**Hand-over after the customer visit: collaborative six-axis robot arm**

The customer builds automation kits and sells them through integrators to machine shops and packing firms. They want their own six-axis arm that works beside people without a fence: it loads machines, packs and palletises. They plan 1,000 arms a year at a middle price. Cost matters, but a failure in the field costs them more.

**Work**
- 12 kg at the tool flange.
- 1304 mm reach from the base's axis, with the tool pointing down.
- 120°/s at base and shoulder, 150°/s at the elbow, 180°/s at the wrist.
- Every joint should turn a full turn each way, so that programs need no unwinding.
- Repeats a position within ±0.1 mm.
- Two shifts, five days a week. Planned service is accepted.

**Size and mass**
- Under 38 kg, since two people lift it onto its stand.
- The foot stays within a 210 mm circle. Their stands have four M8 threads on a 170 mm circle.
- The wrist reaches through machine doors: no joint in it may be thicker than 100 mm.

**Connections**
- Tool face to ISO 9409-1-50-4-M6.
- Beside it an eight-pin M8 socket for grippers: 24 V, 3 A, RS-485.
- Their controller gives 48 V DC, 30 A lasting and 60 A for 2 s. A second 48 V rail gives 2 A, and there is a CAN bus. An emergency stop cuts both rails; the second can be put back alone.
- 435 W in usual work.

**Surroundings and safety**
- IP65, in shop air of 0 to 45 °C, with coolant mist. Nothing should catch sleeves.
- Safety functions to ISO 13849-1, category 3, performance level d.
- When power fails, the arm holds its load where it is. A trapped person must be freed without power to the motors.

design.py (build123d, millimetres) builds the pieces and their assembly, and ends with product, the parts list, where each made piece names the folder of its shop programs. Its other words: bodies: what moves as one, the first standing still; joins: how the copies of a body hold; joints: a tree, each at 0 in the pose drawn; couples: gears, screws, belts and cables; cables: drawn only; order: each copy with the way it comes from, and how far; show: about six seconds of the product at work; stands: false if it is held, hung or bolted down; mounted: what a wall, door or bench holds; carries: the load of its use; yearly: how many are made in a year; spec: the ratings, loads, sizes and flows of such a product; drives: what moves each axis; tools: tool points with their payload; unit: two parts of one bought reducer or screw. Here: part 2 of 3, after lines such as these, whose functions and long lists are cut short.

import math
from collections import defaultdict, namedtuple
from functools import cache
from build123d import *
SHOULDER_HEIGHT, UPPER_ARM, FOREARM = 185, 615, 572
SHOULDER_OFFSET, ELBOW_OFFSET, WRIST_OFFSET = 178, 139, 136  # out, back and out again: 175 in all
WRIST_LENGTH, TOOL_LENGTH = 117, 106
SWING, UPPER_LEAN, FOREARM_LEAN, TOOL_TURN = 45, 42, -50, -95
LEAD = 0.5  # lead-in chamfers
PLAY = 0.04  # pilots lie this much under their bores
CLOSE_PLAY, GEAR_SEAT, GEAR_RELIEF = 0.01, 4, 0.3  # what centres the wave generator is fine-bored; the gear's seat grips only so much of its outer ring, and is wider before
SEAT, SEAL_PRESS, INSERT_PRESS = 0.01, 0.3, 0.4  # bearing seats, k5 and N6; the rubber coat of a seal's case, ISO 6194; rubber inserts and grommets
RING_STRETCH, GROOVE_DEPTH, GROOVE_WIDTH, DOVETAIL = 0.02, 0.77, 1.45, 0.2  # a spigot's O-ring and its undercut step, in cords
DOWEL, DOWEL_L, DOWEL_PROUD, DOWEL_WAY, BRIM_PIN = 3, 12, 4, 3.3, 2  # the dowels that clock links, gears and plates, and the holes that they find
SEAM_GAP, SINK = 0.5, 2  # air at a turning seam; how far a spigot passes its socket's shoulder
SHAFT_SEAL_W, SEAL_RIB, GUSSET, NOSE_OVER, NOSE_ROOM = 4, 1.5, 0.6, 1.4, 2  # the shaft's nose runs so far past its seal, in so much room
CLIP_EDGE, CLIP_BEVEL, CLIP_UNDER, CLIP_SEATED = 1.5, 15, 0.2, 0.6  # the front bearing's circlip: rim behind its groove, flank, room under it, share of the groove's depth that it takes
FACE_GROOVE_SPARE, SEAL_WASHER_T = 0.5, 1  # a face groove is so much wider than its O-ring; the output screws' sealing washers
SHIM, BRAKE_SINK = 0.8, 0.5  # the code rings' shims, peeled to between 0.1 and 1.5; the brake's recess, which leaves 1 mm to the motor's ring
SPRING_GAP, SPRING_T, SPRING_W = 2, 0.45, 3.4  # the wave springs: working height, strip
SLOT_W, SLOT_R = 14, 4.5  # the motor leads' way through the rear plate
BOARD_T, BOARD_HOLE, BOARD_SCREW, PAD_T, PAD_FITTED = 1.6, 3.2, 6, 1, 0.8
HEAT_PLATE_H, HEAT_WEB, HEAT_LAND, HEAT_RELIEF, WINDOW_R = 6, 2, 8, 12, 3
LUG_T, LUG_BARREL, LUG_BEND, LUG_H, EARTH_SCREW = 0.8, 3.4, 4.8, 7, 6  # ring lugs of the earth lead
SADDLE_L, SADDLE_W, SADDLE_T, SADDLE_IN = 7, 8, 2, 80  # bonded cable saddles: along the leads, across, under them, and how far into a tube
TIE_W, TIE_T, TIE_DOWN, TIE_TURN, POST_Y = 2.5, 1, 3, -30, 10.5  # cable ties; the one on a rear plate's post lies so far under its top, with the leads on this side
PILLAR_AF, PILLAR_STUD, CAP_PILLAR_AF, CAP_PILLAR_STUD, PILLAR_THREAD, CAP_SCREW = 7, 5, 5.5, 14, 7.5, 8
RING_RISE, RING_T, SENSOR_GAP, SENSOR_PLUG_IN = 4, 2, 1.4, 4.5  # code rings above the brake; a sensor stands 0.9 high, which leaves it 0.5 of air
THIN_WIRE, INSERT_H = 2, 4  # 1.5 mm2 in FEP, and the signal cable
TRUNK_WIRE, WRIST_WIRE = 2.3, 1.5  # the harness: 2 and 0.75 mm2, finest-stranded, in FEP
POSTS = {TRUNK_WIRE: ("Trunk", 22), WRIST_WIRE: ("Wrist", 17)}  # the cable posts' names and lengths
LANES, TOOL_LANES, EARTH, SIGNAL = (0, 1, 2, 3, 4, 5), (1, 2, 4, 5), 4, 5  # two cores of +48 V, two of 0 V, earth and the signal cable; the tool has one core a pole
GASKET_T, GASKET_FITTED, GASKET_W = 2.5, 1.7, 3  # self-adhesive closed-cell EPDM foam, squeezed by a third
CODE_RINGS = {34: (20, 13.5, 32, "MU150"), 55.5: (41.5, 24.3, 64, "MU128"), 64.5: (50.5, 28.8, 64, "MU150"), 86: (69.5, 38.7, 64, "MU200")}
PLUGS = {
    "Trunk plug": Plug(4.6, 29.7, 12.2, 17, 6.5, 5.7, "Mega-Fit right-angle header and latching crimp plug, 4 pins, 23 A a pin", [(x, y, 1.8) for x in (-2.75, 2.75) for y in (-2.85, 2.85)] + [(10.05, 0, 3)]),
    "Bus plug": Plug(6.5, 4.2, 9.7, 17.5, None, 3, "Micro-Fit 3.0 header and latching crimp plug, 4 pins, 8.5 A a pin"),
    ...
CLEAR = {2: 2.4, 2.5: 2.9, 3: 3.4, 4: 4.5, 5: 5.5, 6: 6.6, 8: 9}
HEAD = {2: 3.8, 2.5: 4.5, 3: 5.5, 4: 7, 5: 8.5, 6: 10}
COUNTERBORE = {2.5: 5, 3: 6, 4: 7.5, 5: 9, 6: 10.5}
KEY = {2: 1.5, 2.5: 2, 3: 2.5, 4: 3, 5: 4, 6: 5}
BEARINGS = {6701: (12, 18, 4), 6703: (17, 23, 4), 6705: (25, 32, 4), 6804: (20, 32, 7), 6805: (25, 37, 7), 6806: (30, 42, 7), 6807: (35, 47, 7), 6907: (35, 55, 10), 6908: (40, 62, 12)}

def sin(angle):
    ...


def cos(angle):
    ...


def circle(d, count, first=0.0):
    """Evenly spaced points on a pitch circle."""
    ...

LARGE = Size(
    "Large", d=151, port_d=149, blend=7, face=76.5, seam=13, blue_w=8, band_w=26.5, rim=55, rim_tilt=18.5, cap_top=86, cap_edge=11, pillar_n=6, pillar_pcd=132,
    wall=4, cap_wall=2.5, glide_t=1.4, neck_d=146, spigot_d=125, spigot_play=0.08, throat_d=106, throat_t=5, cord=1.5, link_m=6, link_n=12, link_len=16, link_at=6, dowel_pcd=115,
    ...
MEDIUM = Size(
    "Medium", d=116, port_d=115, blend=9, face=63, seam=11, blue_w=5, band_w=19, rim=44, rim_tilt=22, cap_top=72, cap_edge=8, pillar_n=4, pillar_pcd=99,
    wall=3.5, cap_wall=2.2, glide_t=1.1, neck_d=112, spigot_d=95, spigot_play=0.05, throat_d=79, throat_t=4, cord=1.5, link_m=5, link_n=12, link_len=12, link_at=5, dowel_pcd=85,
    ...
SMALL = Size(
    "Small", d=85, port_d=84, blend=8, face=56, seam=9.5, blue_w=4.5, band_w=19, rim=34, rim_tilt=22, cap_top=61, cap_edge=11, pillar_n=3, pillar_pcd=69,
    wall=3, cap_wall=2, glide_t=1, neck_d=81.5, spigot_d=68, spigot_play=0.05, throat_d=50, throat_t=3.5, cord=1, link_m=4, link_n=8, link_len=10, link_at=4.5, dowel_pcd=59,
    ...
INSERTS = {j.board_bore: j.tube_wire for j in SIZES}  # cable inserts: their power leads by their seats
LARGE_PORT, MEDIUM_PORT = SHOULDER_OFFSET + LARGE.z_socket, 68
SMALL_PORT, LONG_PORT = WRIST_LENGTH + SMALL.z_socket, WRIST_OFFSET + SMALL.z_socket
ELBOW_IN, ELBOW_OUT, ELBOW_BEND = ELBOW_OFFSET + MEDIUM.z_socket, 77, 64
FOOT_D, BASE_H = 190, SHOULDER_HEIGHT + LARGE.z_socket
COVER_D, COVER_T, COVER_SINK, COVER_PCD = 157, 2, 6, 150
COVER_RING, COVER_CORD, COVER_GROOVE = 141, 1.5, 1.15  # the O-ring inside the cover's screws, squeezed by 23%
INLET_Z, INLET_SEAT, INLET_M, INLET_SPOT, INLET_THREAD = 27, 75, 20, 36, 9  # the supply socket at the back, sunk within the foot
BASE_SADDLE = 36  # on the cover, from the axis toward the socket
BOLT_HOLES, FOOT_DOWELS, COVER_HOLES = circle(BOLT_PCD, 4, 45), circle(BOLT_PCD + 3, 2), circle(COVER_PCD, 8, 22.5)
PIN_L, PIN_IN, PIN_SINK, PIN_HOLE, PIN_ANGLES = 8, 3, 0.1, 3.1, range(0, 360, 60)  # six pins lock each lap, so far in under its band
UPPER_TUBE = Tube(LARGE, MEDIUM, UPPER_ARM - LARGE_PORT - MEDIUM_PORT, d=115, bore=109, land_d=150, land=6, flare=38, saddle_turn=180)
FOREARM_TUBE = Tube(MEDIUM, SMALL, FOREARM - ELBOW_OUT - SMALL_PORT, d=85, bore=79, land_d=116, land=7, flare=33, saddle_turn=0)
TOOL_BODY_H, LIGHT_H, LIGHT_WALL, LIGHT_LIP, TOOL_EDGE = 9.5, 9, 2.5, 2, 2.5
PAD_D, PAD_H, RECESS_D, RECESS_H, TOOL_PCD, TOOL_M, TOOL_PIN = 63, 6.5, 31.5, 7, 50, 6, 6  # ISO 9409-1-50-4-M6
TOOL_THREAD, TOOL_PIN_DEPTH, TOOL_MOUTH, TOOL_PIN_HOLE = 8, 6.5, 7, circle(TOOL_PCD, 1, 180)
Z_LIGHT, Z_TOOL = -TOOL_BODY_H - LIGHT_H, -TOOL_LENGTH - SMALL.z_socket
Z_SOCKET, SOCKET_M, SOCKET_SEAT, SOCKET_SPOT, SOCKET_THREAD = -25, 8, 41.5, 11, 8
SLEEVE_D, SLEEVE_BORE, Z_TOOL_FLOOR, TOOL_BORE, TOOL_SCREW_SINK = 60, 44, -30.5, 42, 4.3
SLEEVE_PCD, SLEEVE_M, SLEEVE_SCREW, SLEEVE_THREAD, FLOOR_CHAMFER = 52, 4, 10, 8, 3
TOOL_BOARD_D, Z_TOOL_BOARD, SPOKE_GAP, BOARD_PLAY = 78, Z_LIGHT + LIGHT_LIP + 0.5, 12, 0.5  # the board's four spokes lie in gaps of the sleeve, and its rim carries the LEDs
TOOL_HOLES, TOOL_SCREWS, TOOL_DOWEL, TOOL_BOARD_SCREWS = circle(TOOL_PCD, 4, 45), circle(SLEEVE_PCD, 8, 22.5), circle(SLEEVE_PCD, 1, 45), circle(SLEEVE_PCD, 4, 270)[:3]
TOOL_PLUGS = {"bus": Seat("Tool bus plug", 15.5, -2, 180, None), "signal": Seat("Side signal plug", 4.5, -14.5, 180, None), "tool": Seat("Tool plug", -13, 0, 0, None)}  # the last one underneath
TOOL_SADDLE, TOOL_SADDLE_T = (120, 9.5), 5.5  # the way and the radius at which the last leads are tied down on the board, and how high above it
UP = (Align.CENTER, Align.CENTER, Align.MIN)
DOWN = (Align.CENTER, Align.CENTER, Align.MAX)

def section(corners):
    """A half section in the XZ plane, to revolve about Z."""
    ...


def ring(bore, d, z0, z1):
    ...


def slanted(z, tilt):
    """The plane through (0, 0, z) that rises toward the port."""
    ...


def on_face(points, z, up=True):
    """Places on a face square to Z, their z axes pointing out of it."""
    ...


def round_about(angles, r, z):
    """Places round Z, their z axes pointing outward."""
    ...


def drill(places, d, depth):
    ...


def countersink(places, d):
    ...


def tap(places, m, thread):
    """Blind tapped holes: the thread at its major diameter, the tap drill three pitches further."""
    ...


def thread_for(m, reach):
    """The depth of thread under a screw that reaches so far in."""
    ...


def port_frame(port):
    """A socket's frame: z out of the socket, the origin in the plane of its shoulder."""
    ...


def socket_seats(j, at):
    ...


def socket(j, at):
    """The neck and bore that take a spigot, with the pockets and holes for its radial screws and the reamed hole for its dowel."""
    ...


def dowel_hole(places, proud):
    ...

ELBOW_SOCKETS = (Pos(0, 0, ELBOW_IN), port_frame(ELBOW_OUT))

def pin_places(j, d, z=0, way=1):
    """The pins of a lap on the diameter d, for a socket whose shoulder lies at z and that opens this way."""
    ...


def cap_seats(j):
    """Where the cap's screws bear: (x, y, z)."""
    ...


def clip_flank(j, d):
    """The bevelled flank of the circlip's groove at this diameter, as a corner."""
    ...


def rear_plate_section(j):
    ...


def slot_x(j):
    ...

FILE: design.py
@cache
def make_rear_plate(j):
    with BuildPart() as plate:
        revolve(section(rear_plate_section(j)), Axis.Z)
        through = j.z_brake - j.z_pilot
        drill(on_face(j.plate_holes, j.z_brake), CLEAR[j.plate_m], through)
        drill(on_face(j.plate_dowel, j.z_brake), DOWEL_WAY, through)
        drill(on_face([*j.pillars, j.earth_at, j.post_at], j.z_brake), 3, through)
        drill(on_face(j.brake_holes, j.z_brake), j.brake_m, through)
        with BuildSketch(Plane.XY.offset(j.z_pilot)):
            with Locations((slot_x(j), 0)):
                RectangleRounded(j.d, SLOT_W, SLOT_R, align=(Align.MIN, Align.CENTER))
        extrude(amount=through, mode=Mode.SUBTRACT)
    return plate.part


# ================================================================ boards and heat plates
def flatted_disc(j, d):
    """A disc with a flat toward the port, where the leads go by."""
    with BuildSketch() as outline:
        Circle(d / 2)
        with Locations((j.flat_x, 0)):
            Rectangle(j.d, j.d, align=(Align.MIN, Align.CENTER), mode=Mode.SUBTRACT)
    return outline.sketch


def on_board(seat, z):
    return Pos(seat.x, seat.y, z) * Rot(0, 0, seat.turn)


def pin_holes(seats):
    for seat in seats:
        for x, y, d in PLUGS[seat.kind].holes:
            drill([on_board(seat, BOARD_T) * Pos(x, y)], d, BOARD_T)


@cache
def make_drive_board(j):
    with BuildPart() as board:
        extrude(flatted_disc(j, j.board_d), BOARD_T)
        drill(on_face([(0, 0)], BOARD_T), j.board_bore, BOARD_T)  # the plugs pass it when the board is changed
        drill(on_face(j.pillars, BOARD_T), BOARD_HOLE, BOARD_T)
        pin_holes(j.plugs.values())
    return board.part


def heat_outline(j, d, to_the_edge=False):
    """Open under the plugs' pins."""
    with BuildSketch() as outline:
        add(flatted_disc(j, d))
        for x0, x1, y0, y1 in j.windows:
            with Locations((x0, y0)):
                RectangleRounded(j.d if to_the_edge else x1 - x0, y1 - y0, WINDOW_R, align=(Align.MIN, Align.MIN), mode=Mode.SUBTRACT)
    return outline.sketch


def heat_plate_section(j):
    seat, lip, d, z_lip = j.tail[1] - SEAT, j.tail[1] - 2, j.board_d + 1, j.z_guide + j.tail[2]
    return [(j.heat_rim, j.z_heat), (d, j.z_heat), (d, j.z_drive), (j.heat_rim, j.z_drive), (j.heat_rim, j.z_pad), (lip, j.z_pad), (lip, z_lip), (seat, z_lip), (seat, j.z_guide, 0.3), (j.heat_rim, j.z_guide)]


def heat_pocket(j):
    """The hollow between the tail bearing's boss and the rim: its two diameters and its floor."""
    return j.tail[1] + 4, j.heat_rim, j.z_pad - HEAT_WEB


def heat_reliefs(j):
    """The arcs (first angle, span) on which the rim is cut down to the pad's level, so that the board lies only on a land at each pillar."""
    spare, pitch = math.degrees((HEAT_LAND + HEAT_RELIEF) / j.pillar_pcd), 360 / j.pillar_n
    return [((k + 0.5) * pitch + spare, pitch - 2 * spare) for k in range(j.pillar_n)]


@cache
def make_heat_plate(j):
    """It carries the drive board on a pad, the tail bearing, and the encoder board beside the heat's way. Its holes have play: the bearing centres it before it is clamped on the pillars."""
    boss, rim, floor = heat_pocket(j)
    with BuildPart() as plate:
        revolve(section(heat_plate_section(j)), Axis.Z)
        revolve(ring(boss, rim, j.z_heat, floor), Axis.Z, mode=Mode.SUBTRACT)
        extrude(Pos(0, 0, j.z_heat) * heat_outline(j, j.d), HEAT_PLATE_H, mode=Mode.INTERSECT)
        if j.rim_gap:  # the rim ends blunt where the flat grazes the pocket
            with BuildSketch(Plane.XY.offset(j.z_heat)), Locations((j.flat_x, 0)):
                SlotOverall(j.rim_gap, HEAT_RELIEF, rotation=90)
            extrude(amount=floor - j.z_heat, mode=Mode.SUBTRACT)
        for first, span in heat_reliefs(j):
            with BuildSketch(Plane.XY.offset(j.z_pad)):
                SlotArc(Edge.make_circle(j.pillar_pcd / 2, start_angle=first, end_angle=first + span), HEAT_RELIEF)
            extrude(amount=PAD_FITTED, mode=Mode.SUBTRACT)
        drill(on_face(j.pillars, j.z_drive), CLEAR[3], HEAT_PLATE_H)
        drill(on_face(j.encoder_holes, j.z_drive), 3, HEAT_PLATE_H)
    return plate.part


@cache
def make_heat_pad(j):
    """Self-adhesive gap filler; it stays inside the lands, which set how far it is squeezed."""
    with BuildPart() as pad:
        extrude(heat_outline(j, j.heat_rim - 1, to_the_edge=True), PAD_T)
        drill(on_face([(0, 0)], PAD_T), j.tail[1] - 1, PAD_T)
    return pad.part


@cache
def make_encoder_board(j):
    """Its sensors look down at the rings; its ears are screwed under the heat plate's rim."""
    with BuildPart() as board:
        with BuildSketch() as outline:
            Circle(j.encoder_d / 2)
            with Locations(*(Rot(0, 0, turn) * Pos(j.pillar_pcd / 4, 0) for turn in j.encoder_ears)):
                SlotCenterToCenter(j.pillar_pcd / 2, j.board_d - j.pillar_pcd)
            fillet([v for v in outline.vertices() if abs(math.hypot(v.X, v.Y) - j.encoder_d / 2) < 0.01 and abs(v.Y) > 0.01], 2)
        extrude(amount=BOARD_T)
        drill(on_face([(0, 0)], BOARD_T), j.tail[0] + 3.5, BOARD_T)
        drill(on_face(j.encoder_holes, BOARD_T), BOARD_HOLE, BOARD_T)
    return board.part


def sleeve_gaps(width):
    with BuildSketch() as gaps:
        Rectangle(SMALL.d, width)
        Rectangle(width, SMALL.d)
    return gaps.sketch


@cache
def make_tool_board():
    """The four posts of the flange's sleeve pass through it."""
    with BuildSketch() as posts:
        Circle(SLEEVE_D / 2 + BOARD_PLAY)
        Circle(SLEEVE_BORE / 2 - BOARD_PLAY, mode=Mode.SUBTRACT)
        add(sleeve_gaps(SPOKE_GAP - 2 * BOARD_PLAY), mode=Mode.SUBTRACT)
        fillet(posts.vertices(), 1)
    with BuildPart() as board:
        Cylinder(TOOL_BOARD_D / 2, BOARD_T, align=UP)
        extrude(posts.sketch, BOARD_T, dir=(0, 0, 1), mode=Mode.SUBTRACT)
        drill(on_face(TOOL_BOARD_SCREWS, BOARD_T), BOARD_HOLE, BOARD_T)
        pin_holes(TOOL_PLUGS.values())
    return board.part


# ================================================================ tool end
LIGHT_BORE = SMALL.d - 2 * LIGHT_WALL


def tool_body_section():
    z = -TOOL_BODY_H
    return [(TOOL_BORE, z), (SLEEVE_D + PLAY / 2, z), (SLEEVE_D + PLAY / 2, z - LIGHT_LIP, LEAD), (LIGHT_BORE - 0.2, z - LIGHT_LIP, LEAD), (LIGHT_BORE - 0.2, z), (SMALL.d, z), (SMALL.d, 0), (TOOL_BORE, 0)]


@cache
def make_tool_body():
    with BuildPart() as body:
        revolve(section(tool_body_section()), Axis.Z)
        socket(SMALL, Location())
        drill(on_face(TOOL_SCREWS, -SINK), CLEAR[SLEEVE_M], TOOL_BODY_H)
        drill(on_face(TOOL_SCREWS, -SINK), COUNTERBORE[SLEEVE_M], TOOL_SCREW_SINK)
        drill(on_face(TOOL_DOWEL, -SINK), DOWEL + PLAY / 2, TOOL_BODY_H)
    return body.part


def light_ring_section():
    bead, half = 1.35 * SMALL.cord, LIGHT_H / 2  # the chamfers squeeze its O-rings
    return [(LIGHT_BORE + 0.08, 0, bead), (SMALL.d, 0), (SMALL.d - 0.2, LIGHT_H), (LIGHT_BORE + 0.08, LIGHT_H, bead), (LIGHT_BORE, half)]


@cache
def make_light_ring():
    with BuildPart() as light:
        revolve(section(light_ring_section()), Axis.Z)
    return light.part


def tool_flange_section():
    z, lip = Z_TOOL + PAD_H, Z_LIGHT + LIGHT_LIP
    return [(0, Z_TOOL + RECESS_H), (RECESS_D, Z_TOOL + RECESS_H), (RECESS_D, Z_TOOL, LEAD), (PAD_D - PLAY / 2, Z_TOOL, LEAD), (PAD_D - PLAY / 2, z), (SMALL.d, z, TOOL_EDGE), (SMALL.d, Z_LIGHT),
            (LIGHT_BORE - 0.2, Z_LIGHT), (LIGHT_BORE - 0.2, lip, LEAD), (SLEEVE_D - PLAY / 2, lip), (SLEEVE_D - PLAY / 2, -TOOL_BODY_H, LEAD), (SLEEVE_BORE, -TOOL_BODY_H), (SLEEVE_BORE, Z_TOOL_FLOOR, FLOOR_CHAMFER), (0, Z_TOOL_FLOOR)]


@cache
def make_tool_flange():
    with BuildPart() as flange:
        revolve(section(tool_flange_section()), Axis.Z)
        tap(on_face(TOOL_HOLES, Z_TOOL, up=False), TOOL_M, TOOL_THREAD)
        drill(on_face(TOOL_PIN_HOLE, Z_TOOL, up=False), TOOL_PIN, TOOL_PIN_DEPTH)
        countersink(on_face(TOOL_HOLES + TOOL_PIN_HOLE, Z_TOOL, up=False), TOOL_MOUTH)
        tap(on_face(TOOL_SCREWS, -TOOL_BODY_H), SLEEVE_M, SLEEVE_THREAD)
        dowel_hole(on_face(TOOL_DOWEL, -TOOL_BODY_H), DOWEL_PROUD)
        extrude(Pos(0, 0, Z_TOOL_BOARD) * sleeve_gaps(SPOKE_GAP), LIGHT_H, mode=Mode.SUBTRACT)
        tap(on_face(TOOL_BOARD_SCREWS, Z_TOOL_BOARD), 3, thread_for(3, BOARD_SCREW - BOARD_T))
        drill(round_about([180], SMALL.d / 2, Z_SOCKET), SOCKET_SPOT, SMALL.d / 2 - SOCKET_SEAT)
        drill(round_about([180], SOCKET_SEAT, Z_SOCKET), SOCKET_M, SOCKET_SEAT - SLEEVE_BORE / 2 + FLOOR_CHAMFER)
    return flange.part


# ================================================================ bought parts, drawn simply
@cache
def make_screw(m, length):
    """ISO 4762."""
    with BuildPart() as screw:
        revolve(section([(0, -length), (m, -length, 0.12 * m), (m, 0), (HEAD[m], 0), (HEAD[m], m, 0.1 * m), (0, m)]), Axis.Z)
        with BuildSketch(Plane.XY.offset(m)):
            RegularPolygon(KEY[m] / 2, 6, major_radius=False)
        extrude(amount=-0.55 * m, mode=Mode.SUBTRACT)
    return screw.part


@cache
def make_sealed_screw(m, length):
    """It bears on a captive washer with a bonded rubber lip."""
    with BuildPart() as screw:
        add(make_screw(m, length))
        Cylinder(HEAD[m] / 2 + 0.1, SEAL_WASHER_T, align=DOWN)
    return screw.part


@cache
def make_circlip(j):
    """Its bevel wedges in the groove and presses the front bearing's outer ring onto its rib, without end play."""
    d = j.front[1] + CLIP_SEATED * (j.clip_groove - j.front[1])
    bore, z = d - 2 * j.clip_w, j.z_clip + j.clip_t
    with BuildPart() as clip:
        revolve(section([(bore, j.z_clip), (d, j.z_clip), clip_flank(j, d), (j.front[1], z), (bore, z)]), Axis.Z, 325)
        drill(on_face([circle(d - 1.2 * j.clip_w, 1, turn)[0] for turn in (6, 319)], z), 0.4 * j.clip_w, j.clip_t)  # for the pliers
    return clip.part


@cache
def make_dowel(length):
    with BuildPart() as dowel:
        revolve(section([(0, 0), (DOWEL, 0, 0.3), (DOWEL, length, 0.3), (0, length)]), Axis.Z)
    return dowel.part


@cache
def make_o_ring(bore, cord):
    with BuildPart() as o_ring:
        Torus((bore + cord) / 2, cord / 2)
    return o_ring.part


@cache
def make_bearing_ring(number, inner):
    bore, d, w = BEARINGS[number]
    land, shields, ball = bore + 0.32 * (d - bore), d - 0.32 * (d - bore), 0.25 * w
    groove = lambda play: [(land + play, w / 2 - ball), (land + play - ball, w / 2), (land + play, w / 2 + ball)]
    with BuildPart() as race:
        if inner:
            revolve(section([(bore, 0), (land, 0), *groove(0), (land, w), (bore, w)]), Axis.Z)
        else:  # with its shields and its row of balls
            revolve(section([(shields, w), (d, w), (d, 0), (shields, 0), (shields, 0.3), (land + 0.1, 0.3), *groove(0.1), (land + 0.1, w - 0.3), (shields, w - 0.3)]), Axis.Z)
    return race.part


@cache
def make_lip_seal(shaft, bore, w):
    """A rubber-coated steel case with a sprung lip; its back lies at z = 0, and it opens toward +z, where the grease must be."""
    d = bore + SEAL_PRESS
    with BuildPart() as seal:
        revolve(section([(shaft + 1, 0), (d, 0), (d, w), (d - 2, w), (d - 2, 1), (shaft + 2.6, 1), (shaft + 2.6, w - 0.6), (shaft + 0.8, w - 0.6), (shaft - 0.4, w - 1.3), (shaft + 1, 1)]), Axis.Z)
    return seal.part


@cache
def make_flexspline(j):
    """The hat: toothed sleeve, diaphragm and brim."""
    z, brim = j.z_plate - j.brim, j.race_d + 3
    with BuildPart() as hat:
        revolve(section([(j.flex_d - 1.4, j.z_gear + 0.5), (j.flex_d, j.z_gear + 0.5), (j.flex_d, j.z_plate - 1.6), (brim, j.z_plate - 1.6), (brim, z), (j.gear_d - CLOSE_PLAY, z), (j.gear_d - CLOSE_PLAY, j.z_plate, LEAD),
                         (brim, j.z_plate), (brim, j.z_plate - 0.9), (j.flex_d - 1.4, j.z_plate - 0.9)]), Axis.Z)
        drill(on_face(j.gear_holes, j.z_plate), CLEAR[j.gear_m], j.brim)
        drill(on_face(j.gear_dowel, j.z_plate), DOWEL_WAY, j.brim)
    return hat.part


@cache
def make_circular_spline(j):
    with BuildPart() as spline:
        revolve(ring(j.flex_d + 0.3, j.spline_d, j.z_gear, j.z_cross), Axis.Z)
        drill(on_face(j.output_holes, j.z_cross), CLEAR[j.output_m], j.spline_w)
    return spline.part


@cache
def make_wave_generator(j):
    """The cam with its thin ball bearing."""
    z0, z1, d = j.z_gear + 1, j.z_cross - 1, j.flex_d - 1.6
    with BuildPart() as wave:
        revolve(ring(j.nose_d, d, z0, z1), Axis.Z)
        revolve(ring(0.78 * d, 0.94 * d, z0, z0 + 0.25 * (z1 - z0)), Axis.Z, mode=Mode.SUBTRACT)
        with Locations(*on_face(circle(0.86 * d, 23), z0 + 0.2)):
            Cylinder(0.036 * d, z1 - z0 - 1, align=UP)
        drill(on_face(j.wave_holes, z0, up=False), CLEAR[j.wave_m], j.spline_w)
        drill(on_face(j.wave_holes, z0, up=False), COUNTERBORE[j.wave_m], j.wave_m)
    return wave.part


def output_reach(j):
    return j.output_len - j.output_grip - j.spline_w


@cache
def make_cross_ring(j, inner):
    """The crossed roller bearing's rings; the outer one carries the rollers in its vee."""
    z0, z1 = j.z_cross, j.z_plate - j.brim
    middle, vee = z1 - 0.3 * (z1 - z0), 0.16 * (z1 - z0)
    with BuildPart() as race:
        if inner:
            d = j.race_d - 0.2
            revolve(section([(j.flex_d + 3, z0), (d, z0), (d, middle - vee), (d - 2 * vee, middle), (d, middle + vee), (d, z1 - 0.5), (j.flex_d + 3, z1 - 0.5)]), Axis.Z)
            drill(on_face(j.output_holes, z0, up=False), j.output_m, output_reach(j) + 1.5)
        else:
            d = j.race_d
            revolve(section([(d, z0 + 1), (j.gear_d - CLOSE_PLAY, z0 + 1), (j.gear_d - CLOSE_PLAY, z1), (d, z1), (d, middle + vee), (d - 2 * vee, middle), (d, middle - vee)]), Axis.Z)
            drill(on_face(j.gear_holes, z1), CLEAR[j.gear_m], z1 - z0)
    return race.part


@cache
def make_stator(j):
    """The stack with the heads of its twelve coils."""
    inner, outer = j.stator_bore / 2 + 1.5, j.rear_bore / 2 - 1
    with BuildPart() as stator:
        revolve(ring(j.stator_bore, j.stator_d, j.z_stack, j.z_stack + j.stack), Axis.Z)
        with BuildSketch(Plane.XY.offset(j.z_stack - j.coil)):
            with PolarLocations(0, 12):
                Polygon(*[(r * cos(a), r * sin(a)) for r, a in ((inner, -13), (outer, -13), (outer, 0), (outer, 13), (inner, 13))], align=None)
        extrude(amount=j.stack + 2 * j.coil)
    return stator.part

@cache
def make_rotor(j):
    """The yoke, its nose against the front bearing, and ten magnets."""
    bore, yoke = j.front[0] - 1, j.stator_bore - 1 - 0.11 * j.stator_bore
    with BuildPart() as rotor:
        revolve(section([(bore, j.z_clip + 0.6), (j.front[0] + 0.6, j.z_clip + 0.6), (j.front[0] + 0.6, j.z_clip), (j.front[0] + 3.4, j.z_clip), (j.front[0] + 3.4, j.z_stack), (j.stator_bore - 1, j.z_stack),
                         (j.stator_bore - 1, j.z_stack + j.stack), (bore, j.z_stack + j.stack)]), Axis.Z)
        with Locations(*round_about(range(0, 360, 36), yoke / 2, j.z_stack + j.stack / 2)):
            Box(j.stack, 1.5, 6, align=UP, mode=Mode.SUBTRACT)
    return rotor.part


@cache
def make_wave_spring(j):
    """Drawn 0.3 higher than it sits; free, it stands 3 to 4 high."""
    outer, rise = j.rear[1] / 2 - 0.2, SPRING_GAP + 0.3 - SPRING_T
    def strip(a):
        z = rise * (1 - cos(j.waves * a)) / 2 - 0.15
        return Wire.make_polygon([(r * cos(a), r * sin(a), z + t) for r, t in ((outer - SPRING_W, 0), (outer, 0), (outer, SPRING_T), (outer - SPRING_W, SPRING_T))])
    with BuildPart() as spring:
        add([Solid.make_loft([strip(a) for a in range(start, start + 181, 15)], ruled=True) for start in (0, 180)])
    return spring.part


@cache
def make_brake(j):
    """Back plate, three spacers, armature, and the magnet with its coil and springs."""
    z, bore = j.z_recess, j.tail_d + 7
    with BuildPart() as brake:
        revolve(ring(j.rear[0] + 2, j.brake_d, z, z + 1.5), Axis.Z)
        revolve(ring(bore, j.brake_d, z + 4.3, z + j.brake_w), Axis.Z)
        revolve(ring(j.brake_d - 2, j.brake_d, z + 6.3, z + 6.6), Axis.Z, mode=Mode.SUBTRACT)
        with Locations(*on_face(j.brake_holes, z)):
            Cylinder(j.brake_m / 2 + 1.2, 5, align=UP)
        drill(on_face(j.brake_holes, z + j.brake_w), CLEAR[j.brake_m], j.brake_w)
        drill(on_face(j.brake_holes, z + j.brake_w), COUNTERBORE[j.brake_m], j.brake_m)
    return brake.part


@cache
def make_brake_disc(j):
    with BuildPart() as disc:
        with BuildSketch(Plane.XY.offset(j.z_recess + 1.65)) as bore:
            Circle(j.rear[0] / 2 - 0.15)
            Rectangle(j.flats + 0.2, j.d, mode=Mode.INTERSECT)
        revolve(ring(0, j.brake_d - 14, j.z_recess + 1.65, j.z_recess + 4.15), Axis.Z)
        extrude(bore.sketch, 3, mode=Mode.SUBTRACT)
    return disc.part


@cache
def make_motor_code_ring(j):
    hub, rim, z = j.code_hub, CODE_RINGS[j.motor_code][0], j.z_tail + 1
    with BuildPart() as code:
        revolve(section([(j.tail_d, j.z_hub_seat), (hub, j.z_hub_seat), (hub, z), (j.motor_code, z), (j.motor_code, j.z_code), (rim, j.z_code), (rim, z + 1), (j.tail_d, z + 1)]), Axis.Z)
    return code.part


@cache
def make_output_code_ring(j):
    bore, z = j.tail[0], j.z_code - RING_T
    with BuildPart() as code:
        revolve(section([(bore, z), (j.output_code, z), (j.output_code, j.z_code), (bore + 2, j.z_code), (bore + 2, j.z_heat - 1), (bore, j.z_heat - 1)]), Axis.Z)
    return code.part


def shim_sizes(j, motor):
    return (j.tail_d, j.code_hub) if motor else (j.tail[0], j.tail[0] + 5)


@cache
def make_shim(j, motor):
    with BuildPart() as shim:
        revolve(ring(*shim_sizes(j, motor), -SHIM, 0), Axis.Z)
    return shim.part


@cache
def make_grommet(j):
    """It guards the leads where they leave the output tube; it grips none, so that they twist on as far as their tie."""
    bore, shank, brim = j.tube_bore - 2, j.tube_bore + INSERT_PRESS, j.tube_bore + 2
    with BuildPart() as grommet:
        revolve(section([(bore, -5), (shank, -5, 0.4), (shank, 0), (brim, 0), (brim, 1.5, 0.4), (bore, 1.5, 0.6)]), Axis.Z)
    return grommet.part


def bundle_r(wire, lanes=LANES):
    return wire / 2 + ((wire + max(wire, THIN_WIRE)) / 2 + 0.1) / (2 * sin(180 / len(lanes)))


def core(wire, lane, lanes=LANES):
    """A lead's place in the bundle, and its diameter: (x, y, d). The power cores lie on the side toward which they leave the insert."""
    d = THIN_WIRE if lane == SIGNAL else wire
    x, y = circle(2 * bundle_r(wire, lanes) - d, len(lanes), -90 if lanes == LANES else -45)[lanes.index(lane)]
    return -x if wire == TRUNK_WIRE else x, y, d


@cache
def make_cable_insert(seat):
    """It grips the leads in the drive board, so that their twist reaches none of its plugs."""
    shank, depth = seat + INSERT_PRESS, BOARD_T + 0.4
    with BuildPart() as insert:
        revolve(section([(0, -depth), (shank, -depth, 0.4), (shank, 0), (seat + 2, 0), (seat + 2, INSERT_H, 1.5), (0, INSERT_H)]), Axis.Z)
        for x, y, wire in (core(INSERTS[seat], lane) for lane in LANES):
            drill(on_face([(x, y)], INSERT_H), wire - 0.1, INSERT_H + depth)
    return insert.part


def tie_reach(wire):
    """From a post's axis to that of the bundle on its flat."""
    return CAP_PILLAR_AF / 2 + bundle_r(wire)


@cache
def make_tie(wire):
    """Drawn tight round a post and the bundle beside it."""
    a, b, apart = CAP_PILLAR_AF / 2 / cos(30), bundle_r(wire), tie_reach(wire)
    turn = math.degrees(math.acos((a - b) / apart))
    with BuildPart() as tie:
        for grow, mode in ((TIE_T, Mode.ADD), (0, Mode.SUBTRACT)):
            with BuildSketch():
                ends = [(x + (r + grow) * cos(turn), (r + grow) * sin(turn)) for x, r in ((apart, b), (0, a))]
                Polygon(*ends, *((x, -y) for x, y in reversed(ends)), align=None)
                Circle(a + grow)
                with Locations((apart, 0)):
                    Circle(b + grow)
            extrude(amount=TIE_W / 2, both=True, mode=mode)
    return tie.part


@cache
def make_saddle(wire, lanes=LANES, bore=None, height=SADDLE_T):
    """The leads run along x. It is drawn as one with its tie and its bed of epoxy, which follows a tube's bore."""
    eye = bundle_r(wire, lanes)
    with BuildPart() as saddle:
        Box(SADDLE_L, SADDLE_W, height, align=UP)
        if bore:
            with Locations((0, 0, bore / 2)):
                Cylinder(bore / 2, SADDLE_L, rotation=(0, 90, 0), mode=Mode.INTERSECT)
        with Locations(Pos(0, 0, height + eye) * Rot(0, 90, 0)):
            Cylinder(eye + TIE_T, TIE_W)
            Cylinder(eye + 0.05, SADDLE_L, mode=Mode.SUBTRACT)
    return saddle.part


@cache
def make_lug():
    """Its barrel stands beside the ring, toward y."""
    with BuildPart() as lug:
        Cylinder(3, LUG_T, align=UP)
        Box(3, LUG_BEND, LUG_T, align=(Align.CENTER, Align.MIN, Align.MIN))
        with Locations((0, LUG_BEND, 0)):
            Cylinder(LUG_BARREL / 2, LUG_H, align=UP)
        drill(on_face([(0, 0)], LUG_T), BOARD_HOLE, LUG_T)
    return lug.part


@cache
def make_pillar(length, flats, stud):
    """M3, male below and female above."""
    with BuildPart() as pillar:
        with BuildSketch():
            RegularPolygon(flats / 2, 6, major_radius=False)
        extrude(amount=length)
        Cylinder(1.5, stud, align=DOWN)
        drill(on_face([(0, 0)], length), 3, PILLAR_THREAD)
    return pillar.part


@cache
def make_plug(name):
    size = PLUGS[name]
    with BuildPart() as plug:
        with BuildSketch() as outline:
            with Locations((-size.back, 0)):
                Rectangle(size.back + size.front, size.width, align=(Align.MIN, Align.CENTER))
            chamfer(outline.vertices().sort_by(Axis.Y)[-2:], 1)  # its key
        extrude(amount=size.height)
    return plug.part


def socket_body(m, length, nut, nose_d, nose, pins):
    """A round panel socket: thread below z = 0, then a hexagon and the nose with its contacts."""
    with BuildPart() as body:
        Cylinder(m / 2, length, align=DOWN)
        with BuildSketch():
            RegularPolygon(nut / 2, 6, major_radius=False)
        extrude(amount=nut / 4)
        Cylinder(nose_d / 2, nose, align=UP)
        drill(on_face([(0, 0)], nose), 0.75 * nose_d, 0.4 * nose)
        with Locations(*on_face(circle(0.45 * nose_d, pins - 1) + [(0, 0)], 0.6 * nose)):
            Cylinder(0.04 * nose_d, 0.3 * nose, align=UP)
    return body.part


@cache
def make_tool_socket():
    return socket_body(SOCKET_M, SOCKET_THREAD, 9, 8, 7.5, 8)


@cache
def make_supply_socket():
    return socket_body(INLET_M, INLET_THREAD, 24, 23, 20, 8)


# ================================================================ where everything stands
def joint_frames():
    """The frames of J1, J2, J3, the elbow bend, J4, J5 and J6."""
    up, out = Vector(0, 0, 1), Vector(sin(SWING), -cos(SWING), 0)
    ahead = up.cross(out)
    upper, fore = (up * cos(a) + ahead * sin(a) for a in (UPPER_LEAN, FOREARM_LEAN))
    tool = out * cos(TOOL_TURN) + ahead * sin(TOOL_TURN)
    steps = [(up * SHOULDER_HEIGHT, out, up), (out * SHOULDER_OFFSET, upper, out), (upper * UPPER_ARM, -upper, out), (-out * ELBOW_OFFSET, fore, out),
             (fore * FOREARM, -fore, -out), (out * WRIST_OFFSET, -out, -up), (up * WRIST_LENGTH, -up, -tool)]
    origin, frames = Vector(), []
    for step, x, z in steps:
        origin += step
        frames.append(Plane(origin, x, z).location)
    return frames


F1, F2, F3, BEND, F4, F5, F6 = joint_frames()
TOOL = F6 * Pos(0, 0, SMALL.z_socket)
PLACES, BODIES, JOINS = defaultdict(list), defaultdict(list), []


def point(frame, *at):
    return [round(v, 3) for v in (frame * Pos(*at)).position]


def way(frame, *along):
    return [round(v, 6) for v in ((frame * Pos(*along)).position - frame.position).normalized()]


def place(piece, body, *places):
    """Notes copies of a piece on a body, and gives their names."""
    first = len(PLACES[piece]) + 1
    PLACES[piece] += places
    names = [f"{piece}-{first + k}" for k in range(len(places))]
    BODIES[body] += names
    return names


def join(how, a, others):
    JOINS.extend([a[0], b, how] for b in others)


def put(copies, frame=None, along=(0, 0, 1), travel=0):
    """A step of the assembly; the copies come from that side of the frame."""
    return {"put": copies} if frame is None else {"put": copies, "from": way(frame, *along), "travel": travel}


def group(name, *steps):
    return {"group": name, "steps": list(steps)}


class Coupling:
    """A spigot in its socket: O-ring, dowel and radial socket screws, and the band or the rings that cover them.

    A fixture presses the spigot onto its shoulder while the screws, preloaded to 13, 9 or 5.5 kN, draw the neck down on it. Friction alone carries twice the peak torque.
    """

    def __init__(self, j, at, body, turning):
        self.j, self.at = j, at
        self.o_ring = place(f"{j.name} O-ring", body, at * Pos(0, 0, GROOVE_DEPTH * j.cord / 2 - SINK))
        self.dowel = place("Dowel", body, at * Pos(*j.dowel_at, -SINK - DOWEL_PROUD))
        self.seats = socket_seats(j, at)
        self.screws = place(f"{j.name} link screw", body, *self.seats)
        if turning:
            self.covers = place(f"{j.name} glide ring", body, at) + place(f"{j.name} seam ring", body, at * Pos(0, 0, j.neck - j.blue_w))
        else:
            self.covers = place(f"{j.name} band", body, at)

    def ready(self, spigot):
        """The two steps that make the spigot ready: its dowel, and its O-ring."""
        join("press", spigot, self.dowel)
        return [put(self.dowel, self.at, (0, 0, -1), 15), put(self.o_ring, self.at, (0, 0, -1), 10)]

    def close(self):
        """Only the slit glide ring is opened; a blue ring is slipped over its link beforehand, and stretched into place."""
        return [put([screw], seat, travel=25) for screw, seat in zip(self.screws, self.seats)] + [{"put": [cover], "in_place": "opened"} for cover in self.covers]


def tie_frame(j):
    return Pos(*j.post_at, j.z_tie) * Rot(0, 0, TIE_TURN)


class Joint:
    """One joint: its housing on the link `fixed`, its output flange in a socket of the link `output`."""

    def __init__(self, name, j, frame, housing, port, fixed, output, socket_frame):
        self.name, self.j, self.frame, self.port, self.fixed, self.output, self.rotor_body = name, j, frame, port, fixed, output, f"{name} rotor"
        self.out = out = socket_frame * Pos(0, 0, -j.z_socket)
        self.port_frame = frame * port_frame(port)
        common = lambda piece, *at: place(piece, fixed, *(frame * p for p in at or [Location()]))
        still = lambda piece, *at: common(f"{j.name} {piece}", *at)
        fast = lambda piece, *at: place(f"{j.name} {piece}", self.rotor_body, *(frame * p for p in at or [Location()]))
        slow = lambda piece, *at: place(f"{j.name} {piece}", output, *(out * p for p in at or [Location()]))
        front = lambda copies, travel=150: put(copies, frame, (0, 0, -1), travel)
        rear = lambda copies, travel=100: put(copies, frame, (0, 0, 1), travel)
        z_front, z_rear, z_guide, over = Pos(0, 0, j.z_front), Pos(0, 0, j.z_rear), Pos(0, 0, j.z_guide), Rot(180, 0, 0)

        self.housing = common(housing)
        self.stator, self.rotor, shaft, plate = still("stator"), fast("rotor"), fast("motor shaft"), still("front plate")
        # The three lip seals all open toward the gear's grease.
        seal, shaft_seal, nose_seal = still("output seal", Pos(0, 0, -j.face)), still("shaft seal", Pos(0, 0, j.z_hub + SHAFT_SEAL_W) * over), slow("nose seal", Pos(0, 0, j.z_nose_seal))
        front_bearing = still("front bearing outer", z_front) + fast("front bearing inner", z_front)
        rear_bearing = still("rear bearing outer", z_rear) + fast("rear bearing inner", z_rear)
        tail_bearing = still("tail bearing outer", z_guide) + slow("tail bearing inner", z_guide)
        gear_dowel = common("Dowel", *on_face(j.gear_dowel, j.z_plate - BRIM_PIN))
        plate_dowel = common("Dowel", *on_face(j.plate_dowel, j.z_brake - DOWEL_L))
        self.flexspline, self.spline, self.wave = still("flexspline"), slow("circular spline"), fast("wave generator")
        gear = self.flexspline + still("output bearing outer") + slow("output bearing inner") + self.spline + self.wave
        flange, tube, grommet = slow("output flange"), slow("output tube"), slow("grommet", Pos(0, 0, j.z_head) * over)
        motor_code, output_code = fast("motor code ring"), slow("output code ring")
        encoder, encoder_plug = still("encoder board", Pos(0, 0, j.z_encoder)), common("Sensor plug", Pos(j.sensor_plug_x, 0, j.z_heat))
        heat_plate, heat_pad, drive = still("heat plate"), still("heat pad", Pos(0, 0, j.z_drive - PAD_T)), still("drive board", Pos(0, 0, j.z_drive))
        insert = common(f"Cable insert {j.board_bore}", Pos(0, 0, j.z_top))
        lugs = common("Upright earth lug", Pos(*j.earth_at, j.z_brake) * Rot(0, 0, -90), Pos(*j.earth_at, j.z_brake + LUG_T))
        post, tie = common(f"{POSTS[j.wire][0]} post", Pos(*j.post_at, j.z_brake)), common(f"{POSTS[j.wire][0]} tie", tie_frame(j))
        plugs = [copy for seat in j.plugs.values() for copy in common(seat.kind, on_board(seat, j.z_top))]
        top_pillars = [copy for at, length in zip(j.pillars, j.cap_pillars) for copy in common(f"Cap pillar {length}", Pos(*at, j.z_top))]
        gasket, cap = still("cap gasket", slanted(j.z_rim, j.rim_tilt).location * Pos(0, 0, GASKET_FITTED - GASKET_T)), still("cap")
        self.coupling = Coupling(j, socket_frame, output, turning=True)
        press_dowel, fit_o_ring = self.coupling.ready(flange)  # the dowel is pressed while the flange is loose and lies on an anvil, so that no bearing takes the force

        join("glue", self.housing, self.stator)
        join("glue", shaft, self.rotor + motor_code)  # both code rings sit on their shims, in a medium-strength retainer from which they can be pulled for service
        join("glue", tube, flange + output_code)
        join("glue", cap, gasket)
        join("glue", heat_plate, heat_pad)
        join("press", self.housing, seal + gear_dowel + plate_dowel)
        join("press", plate, shaft_seal + front_bearing[:1])
        join("press", flange, nose_seal)
        join("press", shaft, front_bearing[1:] + rear_bearing[1:])
        join("press", heat_plate, tail_bearing[:1])
        join("press", tube, grommet)
        join("press", drive, insert)
        join("tie", post, tie)
        join("solder", drive, plugs)
        join("solder", encoder, encoder_plug)

        # Gear and plates go into a housing at 60 C, which opens their line-to-line seats by 0.05 to 0.13.
        # The shaft goes in on a mandrel through its bore, which keeps the rotor off the stator and the front plate square. The flange goes in last, through its seal from the back.
        # Anaerobic flange sealant goes on both faces of the flexspline's brim and of the circular spline; it isn't drawn
        # Each code ring is tried dry. A depth gauge reads it from the pillars' tops, and its sensors from the heat plate's seat; its shim is peeled for 0.5 +- 0.05 of air, and only then is it bonded.
        self.steps = [
            group(f"{name} front plate", put(plate), front(shaft_seal, 20), rear(front_bearing, 30), rear(still("circlip"), 20),
                  rear(still("plate O-ring", Pos(0, 0, j.z_shelf - GROOVE_DEPTH * j.cord / 2)), 10)),
            group(f"{name} shaft", put(shaft), rear([f"@{name} front plate"], 120), rear(self.rotor), rear(rear_bearing)),
            group(f"{name} output", put(flange), rear(nose_seal, 20), press_dowel, front(tube, 170), front(grommet, 30)),
            group(f"{name} encoder", put(encoder), rear(encoder_plug, 10)),
            group(f"{name} heat plate", put(heat_plate), front(tail_bearing, 20), front([f"@{name} encoder"], 20), front(common("Board screw", *on_face(j.encoder_holes, j.z_encoder, up=False)), 20)),
            group(f"{name} drive", put(drive), rear(plugs, 10)),
            group(name, put(self.housing), front(gear_dowel, 80), rear(plate_dowel), front(self.stator), front([f"@{name} shaft"]), front(gear, 80),
                  front(still("gear screw", *on_face(j.gear_holes, j.z_cross + 1, up=False)), 70),
                  front(fast("wave screw", *on_face(j.wave_holes, j.z_gear + 1 + j.wave_m, up=False)), 40),
                  front(seal, 30), front([f"@{name} output"]), front(slow("output screw", *on_face(j.output_holes, j.z_gear - j.output_grip, up=False)), 60),
                  rear(still("wave spring", Pos(0, 0, j.z_rear + j.rear[2]))), rear(still("rear plate")), rear(still("plate screw", *on_face(j.plate_holes, j.z_brake))),
                  rear(post), {"put": tie, "in_place": "tied"}, {"put": lugs[:1], "path": [[length * v for v in way(frame, *along)] for length, along in ((3, (0, 0, 1)), (LUG_BEND, (-1, 0, 0)), (100, (0, 0, 1)))]}, rear(lugs[1:]), rear(common("Earth screw", Pos(*j.earth_at, j.z_brake + 2 * LUG_T))),
                  rear(still("brake") + fast("brake disc")), rear(still("brake screw", *on_face(j.brake_holes, j.z_recess + j.brake_w - j.brake_m))),
                  rear(still("pillar", *on_face(j.pillars, j.z_brake))), rear(fast("motor shim", Pos(0, 0, j.z_hub_seat))), rear(motor_code),
                  rear(slow("output shim", Pos(0, 0, j.z_code - RING_T))), rear(output_code),
                  rear([f"@{name} heat plate"]), rear(heat_pad), rear([f"@{name} drive"]), rear(top_pillars), rear(insert), fit_o_ring)]
        self.closing = [group(f"{name} cap", put(cap), front(gasket, 20)), rear([f"@{name} cap"], 80), rear(common("Cap screw", *(Pos(*seat) for seat in cap_seats(j))), 30)]


class Link:
    """A tube with its collar and its end ring, between two sockets."""

    def __init__(self, name, t, wide_socket, narrow_socket, body):
        tube, collar, end_ring = place(f"{name} tube", body, wide_socket), place(f"{name} collar", body, wide_socket), place(f"{name} end ring", body, narrow_socket)
        long_seats = [wide_socket * seat for seat in pin_places(t.wide, t.bore)]
        short_seats = [narrow_socket * seat * Pos(0, 0, -PIN_L) for seat in pin_places(t.narrow, t.narrow.band_d - 2 * PIN_SINK)]
        long_pins, short_pins = place("Dowel", body, *long_seats), place("Link pin", body, *short_seats)
        self.saddles = [wide_socket * round_about([t.saddle_turn], t.bore / 2, z)[0] * Rot(180, 0, 0) for z in (SADDLE_IN, t.length - SADDLE_IN)]
        saddles = place(f"{name} saddle", body, *self.saddles)
        self.wide, self.narrow = Coupling(t.wide, wide_socket, body, turning=False), Coupling(t.narrow, narrow_socket, body, turning=False)
        join("glue", tube, collar + end_ring)  # structural epoxy on both laps, cured in a fixture that lines up the two spigots and their dowel holes
        join("glue", tube, saddles)
        join("glue", collar, long_pins)
        join("glue", end_ring, short_pins)
        pinning = [put([pin], seat, travel=20) for pin, seat in zip(long_pins + short_pins, long_seats + short_seats)]
        bonding = [{"put": [saddle], "path": [[5 * v for v in way(at, 0, 0, 1)], [end * SADDLE_IN * v for v in way(wide_socket, 0, 0, 1)]]} for saddle, at, end in zip(saddles, self.saddles, (-1, 1))]
        self.steps = [group(name, put(tube), *bonding, put(collar, wide_socket, (0, 0, -1), 70), put(end_ring, wide_socket, travel=30), *pinning, *self.wide.ready(collar), *self.narrow.ready(end_ring)),
                      put([f"@{name}"], wide_socket, travel=30), *self.wide.close()]


LINKS = ["base", "shoulder", "upper arm", "forearm", "wrist 1", "wrist 2", "tool"]
BASE = place("Base", "base", Location())
J1 = Joint("J1", LARGE, F1, "Large housing", LARGE_PORT, "shoulder", "base", Pos(0, 0, BASE_H))
J2 = Joint("J2", LARGE, F2, "Large housing", LARGE_PORT, "upper arm", "shoulder", J1.port_frame)
J3 = Joint("J3", MEDIUM, F3, "Medium housing", MEDIUM_PORT, "upper arm", "forearm", BEND * ELBOW_SOCKETS[0])
J6 = Joint("J6", SMALL, F6, "Small housing", SMALL_PORT, "wrist 2", "tool", TOOL)
J5 = Joint("J5", SMALL, F5, "Long port housing", LONG_PORT, "wrist 1", "wrist 2", J6.port_frame)
J4 = Joint("J4", SMALL, F4, "Small housing", SMALL_PORT, "forearm", "wrist 1", J5.port_frame)
AXES = [J1, J2, J3, J4, J5, J6]
UPPER = Link("Upper", UPPER_TUBE, J2.port_frame, J3.port_frame, "upper arm")
FORE = Link("Forearm", FOREARM_TUBE, BEND * ELBOW_SOCKETS[1], J4.port_frame, "forearm")
INLET, OUTLET = round_about([90], INLET_SEAT, INLET_Z)[0], TOOL * round_about([180], SOCKET_SEAT, Z_SOCKET)[0]

BASE_TIE, TOOL_TIE = Pos(0, BASE_SADDLE, COVER_SINK) * Rot(0, 0, 90), TOOL * Rot(0, 0, TOOL_SADDLE[0]) * Pos(TOOL_SADDLE[1], 0, Z_TOOL_BOARD + BOARD_T)


def base_steps():
    world, z = Location(), COVER_SINK - COVER_T
    cover, saddle = place("Base cover", "base", Pos(0, 0, z)), place("Base saddle", "base", BASE_TIE)
    join("glue", cover, saddle)
    return [put(BASE), put(place("Supply socket", "base", INLET), INLET, travel=30),
            put(place("Cover O-ring", "base", Pos(0, 0, COVER_SINK + COVER_GROOVE / 2)), world, (0, 0, -1), 15),
            group("cover", put(cover), put(saddle, world, travel=10)), put(["@cover"], world, (0, 0, -1), 25),
            put(place("Cover screw", "base", *on_face(COVER_HOLES, z, up=False)), world, (0, 0, -1), 20)]


def tool_steps():
    on_tool = lambda piece, *at: place(piece, "tool", *(TOOL * p for p in at))
    front, rear = (lambda copies: put(copies, TOOL, (0, 0, -1), 30)), (lambda copies: put(copies, TOOL, (0, 0, 1), 40))
    corner, z = 0.42 * SMALL.cord, Z_TOOL_BOARD + BOARD_T
    board, flange, dowel = on_tool("Tool board", Pos(0, 0, Z_TOOL_BOARD)), on_tool("Tool flange", Location()), on_tool("Dowel", *on_face(TOOL_DOWEL, DOWEL_PROUD - DOWEL_L - TOOL_BODY_H))
    plugs = [copy for use in ("bus", "signal") for copy in on_tool(TOOL_PLUGS[use].kind, on_board(TOOL_PLUGS[use], z))]
    tool_plug = on_tool("Tool plug", on_board(TOOL_PLUGS["tool"], Z_TOOL_BOARD) * Rot(180, 0, 0))
    join("solder", board, plugs + tool_plug)
    saddle = place("Tool saddle", "tool", TOOL_TIE)
    join("glue", board, saddle)
    join("press", flange, dowel)
    return [group("tool board", put(board), rear(plugs), rear(saddle), front(tool_plug)),
            group("tool body", put(on_tool("Tool body", Location())), front(on_tool("Light O-ring", Pos(0, 0, -TOOL_BODY_H - corner)))),
            group("tool", put(flange), rear(dowel), put(place("Tool socket", "tool", OUTLET), OUTLET, travel=20), rear(["@tool board"]),
                  rear(on_tool("Board screw", *on_face(TOOL_BOARD_SCREWS, z))), rear(on_tool("Light O-ring", Pos(0, 0, Z_LIGHT + corner))),
                  rear(on_tool("Light ring", Pos(0, 0, Z_LIGHT))), rear(["@tool body"]), rear(on_tool("Tool screw", *on_face(TOOL_SCREWS, -SINK - TOOL_SCREW_SINK))))]


def mate(copies, coupling, spigot_moves):
    """Brings a spigot and its socket together, screws them and covers the screws."""
    return [put(copies, coupling.at, (0, 0, 1 if spigot_moves else -1), 30), *coupling.close()]


ORDER = [*(step for axis in AXES for step in axis.steps), *base_steps(),
         *mate(["@J1"], J1.coupling, True), *mate(["@J2"], J2.coupling, True), *UPPER.steps, *mate(["@J3"], UPPER.narrow, False),
         *mate(place("Elbow bend", "forearm", BEND), J3.coupling, False), *FORE.steps, *mate(["@J4"], FORE.narrow, False),
         *mate(["@J5"], J4.coupling, False), *mate(["@J6"], J5.coupling, False), *tool_steps(), *mate(["@tool"], J6.coupling, False),
         *(step for axis in AXES for step in axis.closing)]


# ================================================================ cables
X, Y, Z, BACK_X, BACK_Y, BACK_Z = (1, 0, 0), (0, 1, 0), (0, 0, 1), (-1, 0, 0), (0, -1, 0), (0, 0, -1)
COLOURS, PINS = ("red", "red", "black", "black", "green", "grey"), [(-0.5, -0.5), (-0.5, 0.5), (0.5, 0.5), (0.5, -0.5)]  # by lane; the power cores' columns and rows in a plug


def station(body, frame, at, along):
    return [body, point(frame, *at), way(frame, *along)]


def backward(stations):
    return [[body, at, [-v for v in along]] for body, at, along in reversed(stations)]


def cable(d, colour, stations):
    return {"d": d, "finish": f"{colour} rubber", "through": stations}


def mouth(seat, z, pin=0.0, row=0.0):
    """Where a lead leaves its plug, so many pitches and rows from the middle, and which way; the board's face lies at z."""
    plug = PLUGS[seat.kind]
    if plug.leads is None:
        return (on_board(seat, z) * Pos(row * plug.pitch, pin * plug.pitch, plug.height)).position, Z
    return (on_board(seat, z) * Pos(plug.front, pin * plug.pitch, plug.leads + row * plug.pitch)).position, (cos(seat.turn), 0, 0)


def contact(seat, z, lane):
    """The mouth of a power core in its plug."""
    pin, row = PINS[lane]
    return mouth(seat, z, pin, row * cos(seat.turn))


def arch(start, end, crown, bend, bow=0):
    """Up from start, across at the height of the crown and down onto end, as (place, direction); it bows to the left by that angle."""
    reach = Vector(end.X - start.X, end.Y - start.Y)
    bend, (out, back) = min(bend, reach.length / 2), (reach.normalized().rotate(Axis.Z, turn) for turn in (bow, -bow))
    top = [(Vector(start.X, start.Y, crown) + out * bend, out), (Vector(end.X, end.Y, crown) - back * bend, back)][:1 + (reach.length > 2 * bend + 1)]
    rise = [(Vector(start.X, start.Y, crown - bend), Z)] * (crown - bend > start.Z + 1)
    return [(start, Z), *rise, *top, (Vector(end.X, end.Y, crown - bend), BACK_Z)]


def over_the_edge(axis, use, wire, pin=0.0, bow=0):
    """From a plug of the drive board down past the board's flat."""
    j, seat = axis.j, axis.j.plugs[use]
    start, along = mouth(seat, j.z_top, pin)
    y = seat.drop + pin * (wire + 0.2)
    drop = Vector(min(j.lead_x, math.sqrt((j.chamber_d / 2 - 2) ** 2 - y ** 2)), y, j.z_heat)
    turn = arch(start, drop, start.Z + 3.5 * wire, 3.5 * wire, bow) if along == Z else [(start, along), (Vector(drop.X, drop.Y, start.Z + start.X - drop.X), BACK_Z)]
    return [station(axis.fixed, axis.frame, *words) for words in [*turn, (drop, BACK_Z)]]


def in_bundle(body, frame, place, *stations):
    """A lead's stations from those of its bundle: (middle, direction), or with the way that the bundle's y looks."""
    lead = []
    for middle, along, *side in stations:
        normal = Vector(*side or Y).cross(Vector(along)).normalized()
        lead.append(station(body, frame, Vector(middle) + normal * place[0] + Vector(along).normalized().cross(normal) * place[1], along))
    return lead


def through_tube(axis, lane, lanes=LANES):
    """Straight and loose along the output tube, and through the insert to a plug of the drive board; the earth lead goes on to its lug."""
    j, (x, y, wire) = axis.j, core(axis.j.tube_wire, lane)
    start, seat = Vector(x, y, j.z_top + INSERT_H), j.plugs["tube"]
    if lane == EARTH:
        lug = Vector(j.earth_at[0], j.earth_at[1] + LUG_BEND, j.z_brake + LUG_T + LUG_H)
        top = [*arch(start, lug, j.z_top + j.crown, 4 * wire), (lug, BACK_Z)]
    elif lane == SIGNAL:
        end, _ = mouth(j.plugs["tube signal"], j.z_top)
        top = [*arch(start, end, j.z_top + j.signal_arch[0], 3.2 * wire, j.signal_arch[1]), (end, BACK_Z)]
    else:
        (pin, row), (end, along) = PINS[lane], contact(seat, j.z_top, lane)
        if along == Z:  # into an upright plug from above, the nearer row round the outside
            way_in = Vector(1, (0.3 if row > 0 else -0.7) * pin).normalized()
            top = [(start, Z), (end + (Vector(Z) - way_in) * 3 * wire, way_in), (end, BACK_Z)]
        else:  # a flat plug is reached by a half turn that sinks to its level
            out, r = 4 * wire, (end.Y - y) / 2
            over, level = Vector(-out, y, start.Z + out + x), Vector(-out, end.Y, end.Z)
            top = [(start, Z), (over, BACK_X), ((over + level) / 2 - Vector(r, 0), (level - over) + Vector(0, r)), (level, X), (end, X)]
    inside = in_bundle(axis.output, axis.out, core(j.tube_wire, lane, lanes), ((0, 0, j.z_head - 1.5), Z), ((0, 0, j.z_gear), Z))
    return inside + [station(axis.fixed, axis.frame, *words) for words in [(Vector(x, y, j.z_guide), Z), *top]]


def to_the_tie(axis, lane, *onward):
    """From a plug of the drive board, or from the lower earth lug, down through the tie on the rear plate's post, and on."""
    j, (x, y, wire) = axis.j, core(axis.j.wire, lane)
    tie = (tie_frame(j) * Pos(tie_reach(j.wire), 0)).position
    entry = tie + Vector(-x, y, TIE_W)
    if lane == EARTH:
        lug = Vector(j.earth_at[0] + LUG_BEND, j.earth_at[1], j.z_brake + LUG_H)
        top = arch(lug, entry, entry.Z + 3.5 * wire, 3.5 * wire)
    else:
        start, along = mouth(j.plugs["port signal"], j.z_top) if lane == SIGNAL else contact(j.plugs["port"], j.z_top, lane)
        inside, fall = Vector(j.lead_x + 2 - tie.X, 0), entry - start  # above the port's opening the leads keep inside the wall
        if along == Z:
            top = arch(start, entry + inside, start.Z + 3.2 * wire, 3.2 * wire)
        else:
            top = [(start, along), (start + Vector(0.8 * (fall + inside).X, 0.5 * fall.Y, 0.3 * fall.Z), fall - Vector(0.3 * fall.X, 0))][:1 + (PINS[lane][1] > 0)]
    through = in_bundle(axis.fixed, axis.frame, (x, y), (tie + Vector(0, 0, TIE_W), BACK_Z), (tie - Vector(0, 0, TIE_W / 2), BACK_Z), *onward)
    return [station(axis.fixed, axis.frame, *words) for words in top] + through


def through_port(axis, lane):
    """Past the barrel in one easy bend, to the mouth of the next joint's tube."""
    x, z, slope = axis.j.swing
    return to_the_tie(axis, lane, ((x, POST_Y / 3, z), (slope, -0.3, -1)))

def along_link(axis, lane, saddle):
    """Out of the port and through the link's nearest saddle."""
    j, bend = axis.j, 6 * axis.j.wire
    eye, turn = (axis.frame.inverse() * saddle * Pos(0, 0, SADDLE_T + bundle_r(j.wire))).position, (tie_frame(j) * Pos(tie_reach(j.wire), 0, -TIE_W / 2)).position + Vector(bend, 0, -bend)
    return to_the_tie(axis, lane, (turn, X), (eye - Vector(SADDLE_L / 2, 0), X), (eye + Vector(SADDLE_L / 2, 0), X))


def from_inlet(lane):
    """From the supply socket down through the saddle on the base's cover, and up to the first joint."""
    z = COVER_SINK + SADDLE_T + bundle_r(TRUNK_WIRE)
    level = [((0, y, height), BACK_Y, Z) for y, height in ((INLET_SEAT - INLET_THREAD, INLET_Z), (BASE_SADDLE + SADDLE_L / 2, z), (BASE_SADDLE - SADDLE_L / 2, z))]
    return in_bundle("base", Location(), core(TRUNK_WIRE, lane), *level, ((0, 0, z + BASE_SADDLE), Z))


def round_elbow(lane):
    """From the forearm's inner saddle round the outside of the bend."""
    eye = (BEND.inverse() * FORE.saddles[0] * Pos(0, 0, SADDLE_T + bundle_r(WRIST_WIRE))).position
    level = [(eye + Vector(x, 0), BACK_X) for x in (SADDLE_L / 2, -SADDLE_L / 2)]
    return in_bundle("forearm", BEND, core(WRIST_WIRE, lane), *level, ((ELBOW_BEND, 0, eye.Z), BACK_X), ((0, 0, eye.Z + ELBOW_BEND), Z))


def from_tool(lane):
    """From the tool board's plugs round to its saddle, and up to the last joint."""
    z, place = Z_TOOL_BOARD + BOARD_T, core(WRIST_WIRE, lane, TOOL_LANES)
    start, _ = mouth(TOOL_PLUGS["signal"], z) if lane == SIGNAL else mouth(TOOL_PLUGS["bus"], z, 1 - TOOL_LANES.index(lane))
    eye, bend = TOOL_SADDLE_T + bundle_r(WRIST_WIRE, TOOL_LANES), 4 * WRIST_WIRE
    loop = [((TIE_W / 2 + bend * sin(a), bend * (1 - cos(a)), eye - a / 100), (-cos(a), -sin(a), a / 600), (-sin(a), cos(a), 0)) for a in (150, 75, 0)]
    return [station("tool", TOOL, start, BACK_X)] + in_bundle("tool", TOOL_TIE, place, *loop, ((-TIE_W / 2, 0, eye), BACK_X), ((-TOOL_SADDLE[1], 0, eye + TOOL_SADDLE[1] - TIE_W / 2), Z))


def harness():
    """Seven sections, each of loose single leads."""
    cables = []
    for lane, colour in zip(LANES, COLOURS):
        abreast = station("upper arm", J2.port_frame, (-UPPER_TUBE.bore / 3 + 3 * (2.5 - (lane + 2) % 6), 0, UPPER_TUBE.length / 2), Z)
        runs = [(TRUNK_WIRE, from_inlet(lane) + through_tube(J1, lane)), (TRUNK_WIRE, through_port(J1, lane) + through_tube(J2, lane)),
                (TRUNK_WIRE, along_link(J2, lane, UPPER.saddles[0]) + [abreast] + backward(along_link(J3, lane, UPPER.saddles[1]))),
                (WRIST_WIRE, backward(along_link(J4, lane, FORE.saddles[1]) + round_elbow(lane) + through_tube(J3, lane))),
                (WRIST_WIRE, backward(through_port(J5, lane) + through_tube(J4, lane))), (WRIST_WIRE, backward(through_port(J6, lane) + through_tube(J5, lane)))]
        if lane in TOOL_LANES:
            runs.append((WRIST_WIRE, backward(from_tool(lane) + through_tube(J6, lane, TOOL_LANES)[1:])))
        cables += [cable(THIN_WIRE if lane == SIGNAL else wire, colour, stations) for wire, stations in runs]
    return cables


def joint_leads(axis):
    """Three phases and the thermistor, the brake coil, and the encoder board."""
    j, at = axis.j, lambda *words: station(axis.fixed, axis.frame, *words)
    x, pitch = max(j.rear_bore / 2 - 4, slot_x(j) + 1.5), j.motor_wire + 0.2
    winding = lambda k: [at((x, k * pitch, j.z_brake), BACK_Z), at((x, k * pitch, j.z_pilot - 0.5), BACK_Z)]
    cables = [cable(j.motor_wire, colour, over_the_edge(axis, "motor", j.motor_wire, pin) + winding(pin + 0.5)) for pin, colour in zip((-1, 0, 1), ("yellow", "blue", "brown"))]
    y, z = j.plugs["brake"].drop, j.z_heat + PLUGS["Sensor plug"].leads
    coil = at((math.sqrt((j.brake_d / 2) ** 2 - y ** 2), y, j.z_recess + j.brake_w - 6), BACK_X)
    sensors = [at((j.lead_x, j.plugs["encoder"].drop, z + 5), BACK_Z), at((j.lead_x, j.plugs["encoder"].drop - 5, z), BACK_Y), at((j.encoder_d / 2, 0, z), BACK_X)]
    return cables + [cable(1.2, "white", over_the_edge(axis, "thermistor", 1.2) + winding(-1.5)), cable(1.4, "orange", over_the_edge(axis, "brake", 1.4) + [coil]),
                     cable(1.4, "grey", over_the_edge(axis, "encoder", 1.4, bow=25)[:-1] + sensors)]


def tool_lead():
    """Its loop lets the board be plugged on before it is laid in."""
    seat, loop = TOOL_PLUGS["tool"], 8
    end = Vector(seat.x + PLUGS[seat.kind].front, seat.y, Z_TOOL_BOARD - PLUGS[seat.kind].leads)
    way_in = [((SOCKET_THREAD - SOCKET_SEAT, 0, Z_SOCKET), X), ((-SLEEVE_BORE / 2, 0, Z_SOCKET), X), ((3, -2 * loop, Z_SOCKET), X), ((3 + loop, -loop, Z_SOCKET + 1), (0, 3, 1)), ((3, 0, end.Z - 2), (-3, 0, 1)), (end, BACK_X)]
    return cable(2.4, "grey", [station("tool", TOOL, *words) for words in way_in])


# ================================================================ the list of pieces
def made(name, material, finish, **more):
    return {name: {"folder": name.lower().replace(" ", "_"), "material": material, "finish": finish, **more}}


def bought(name, what, finish="steel", material="steel", **more):
    return {name: {"bought": what, "finish": finish, "material": material, **more}}
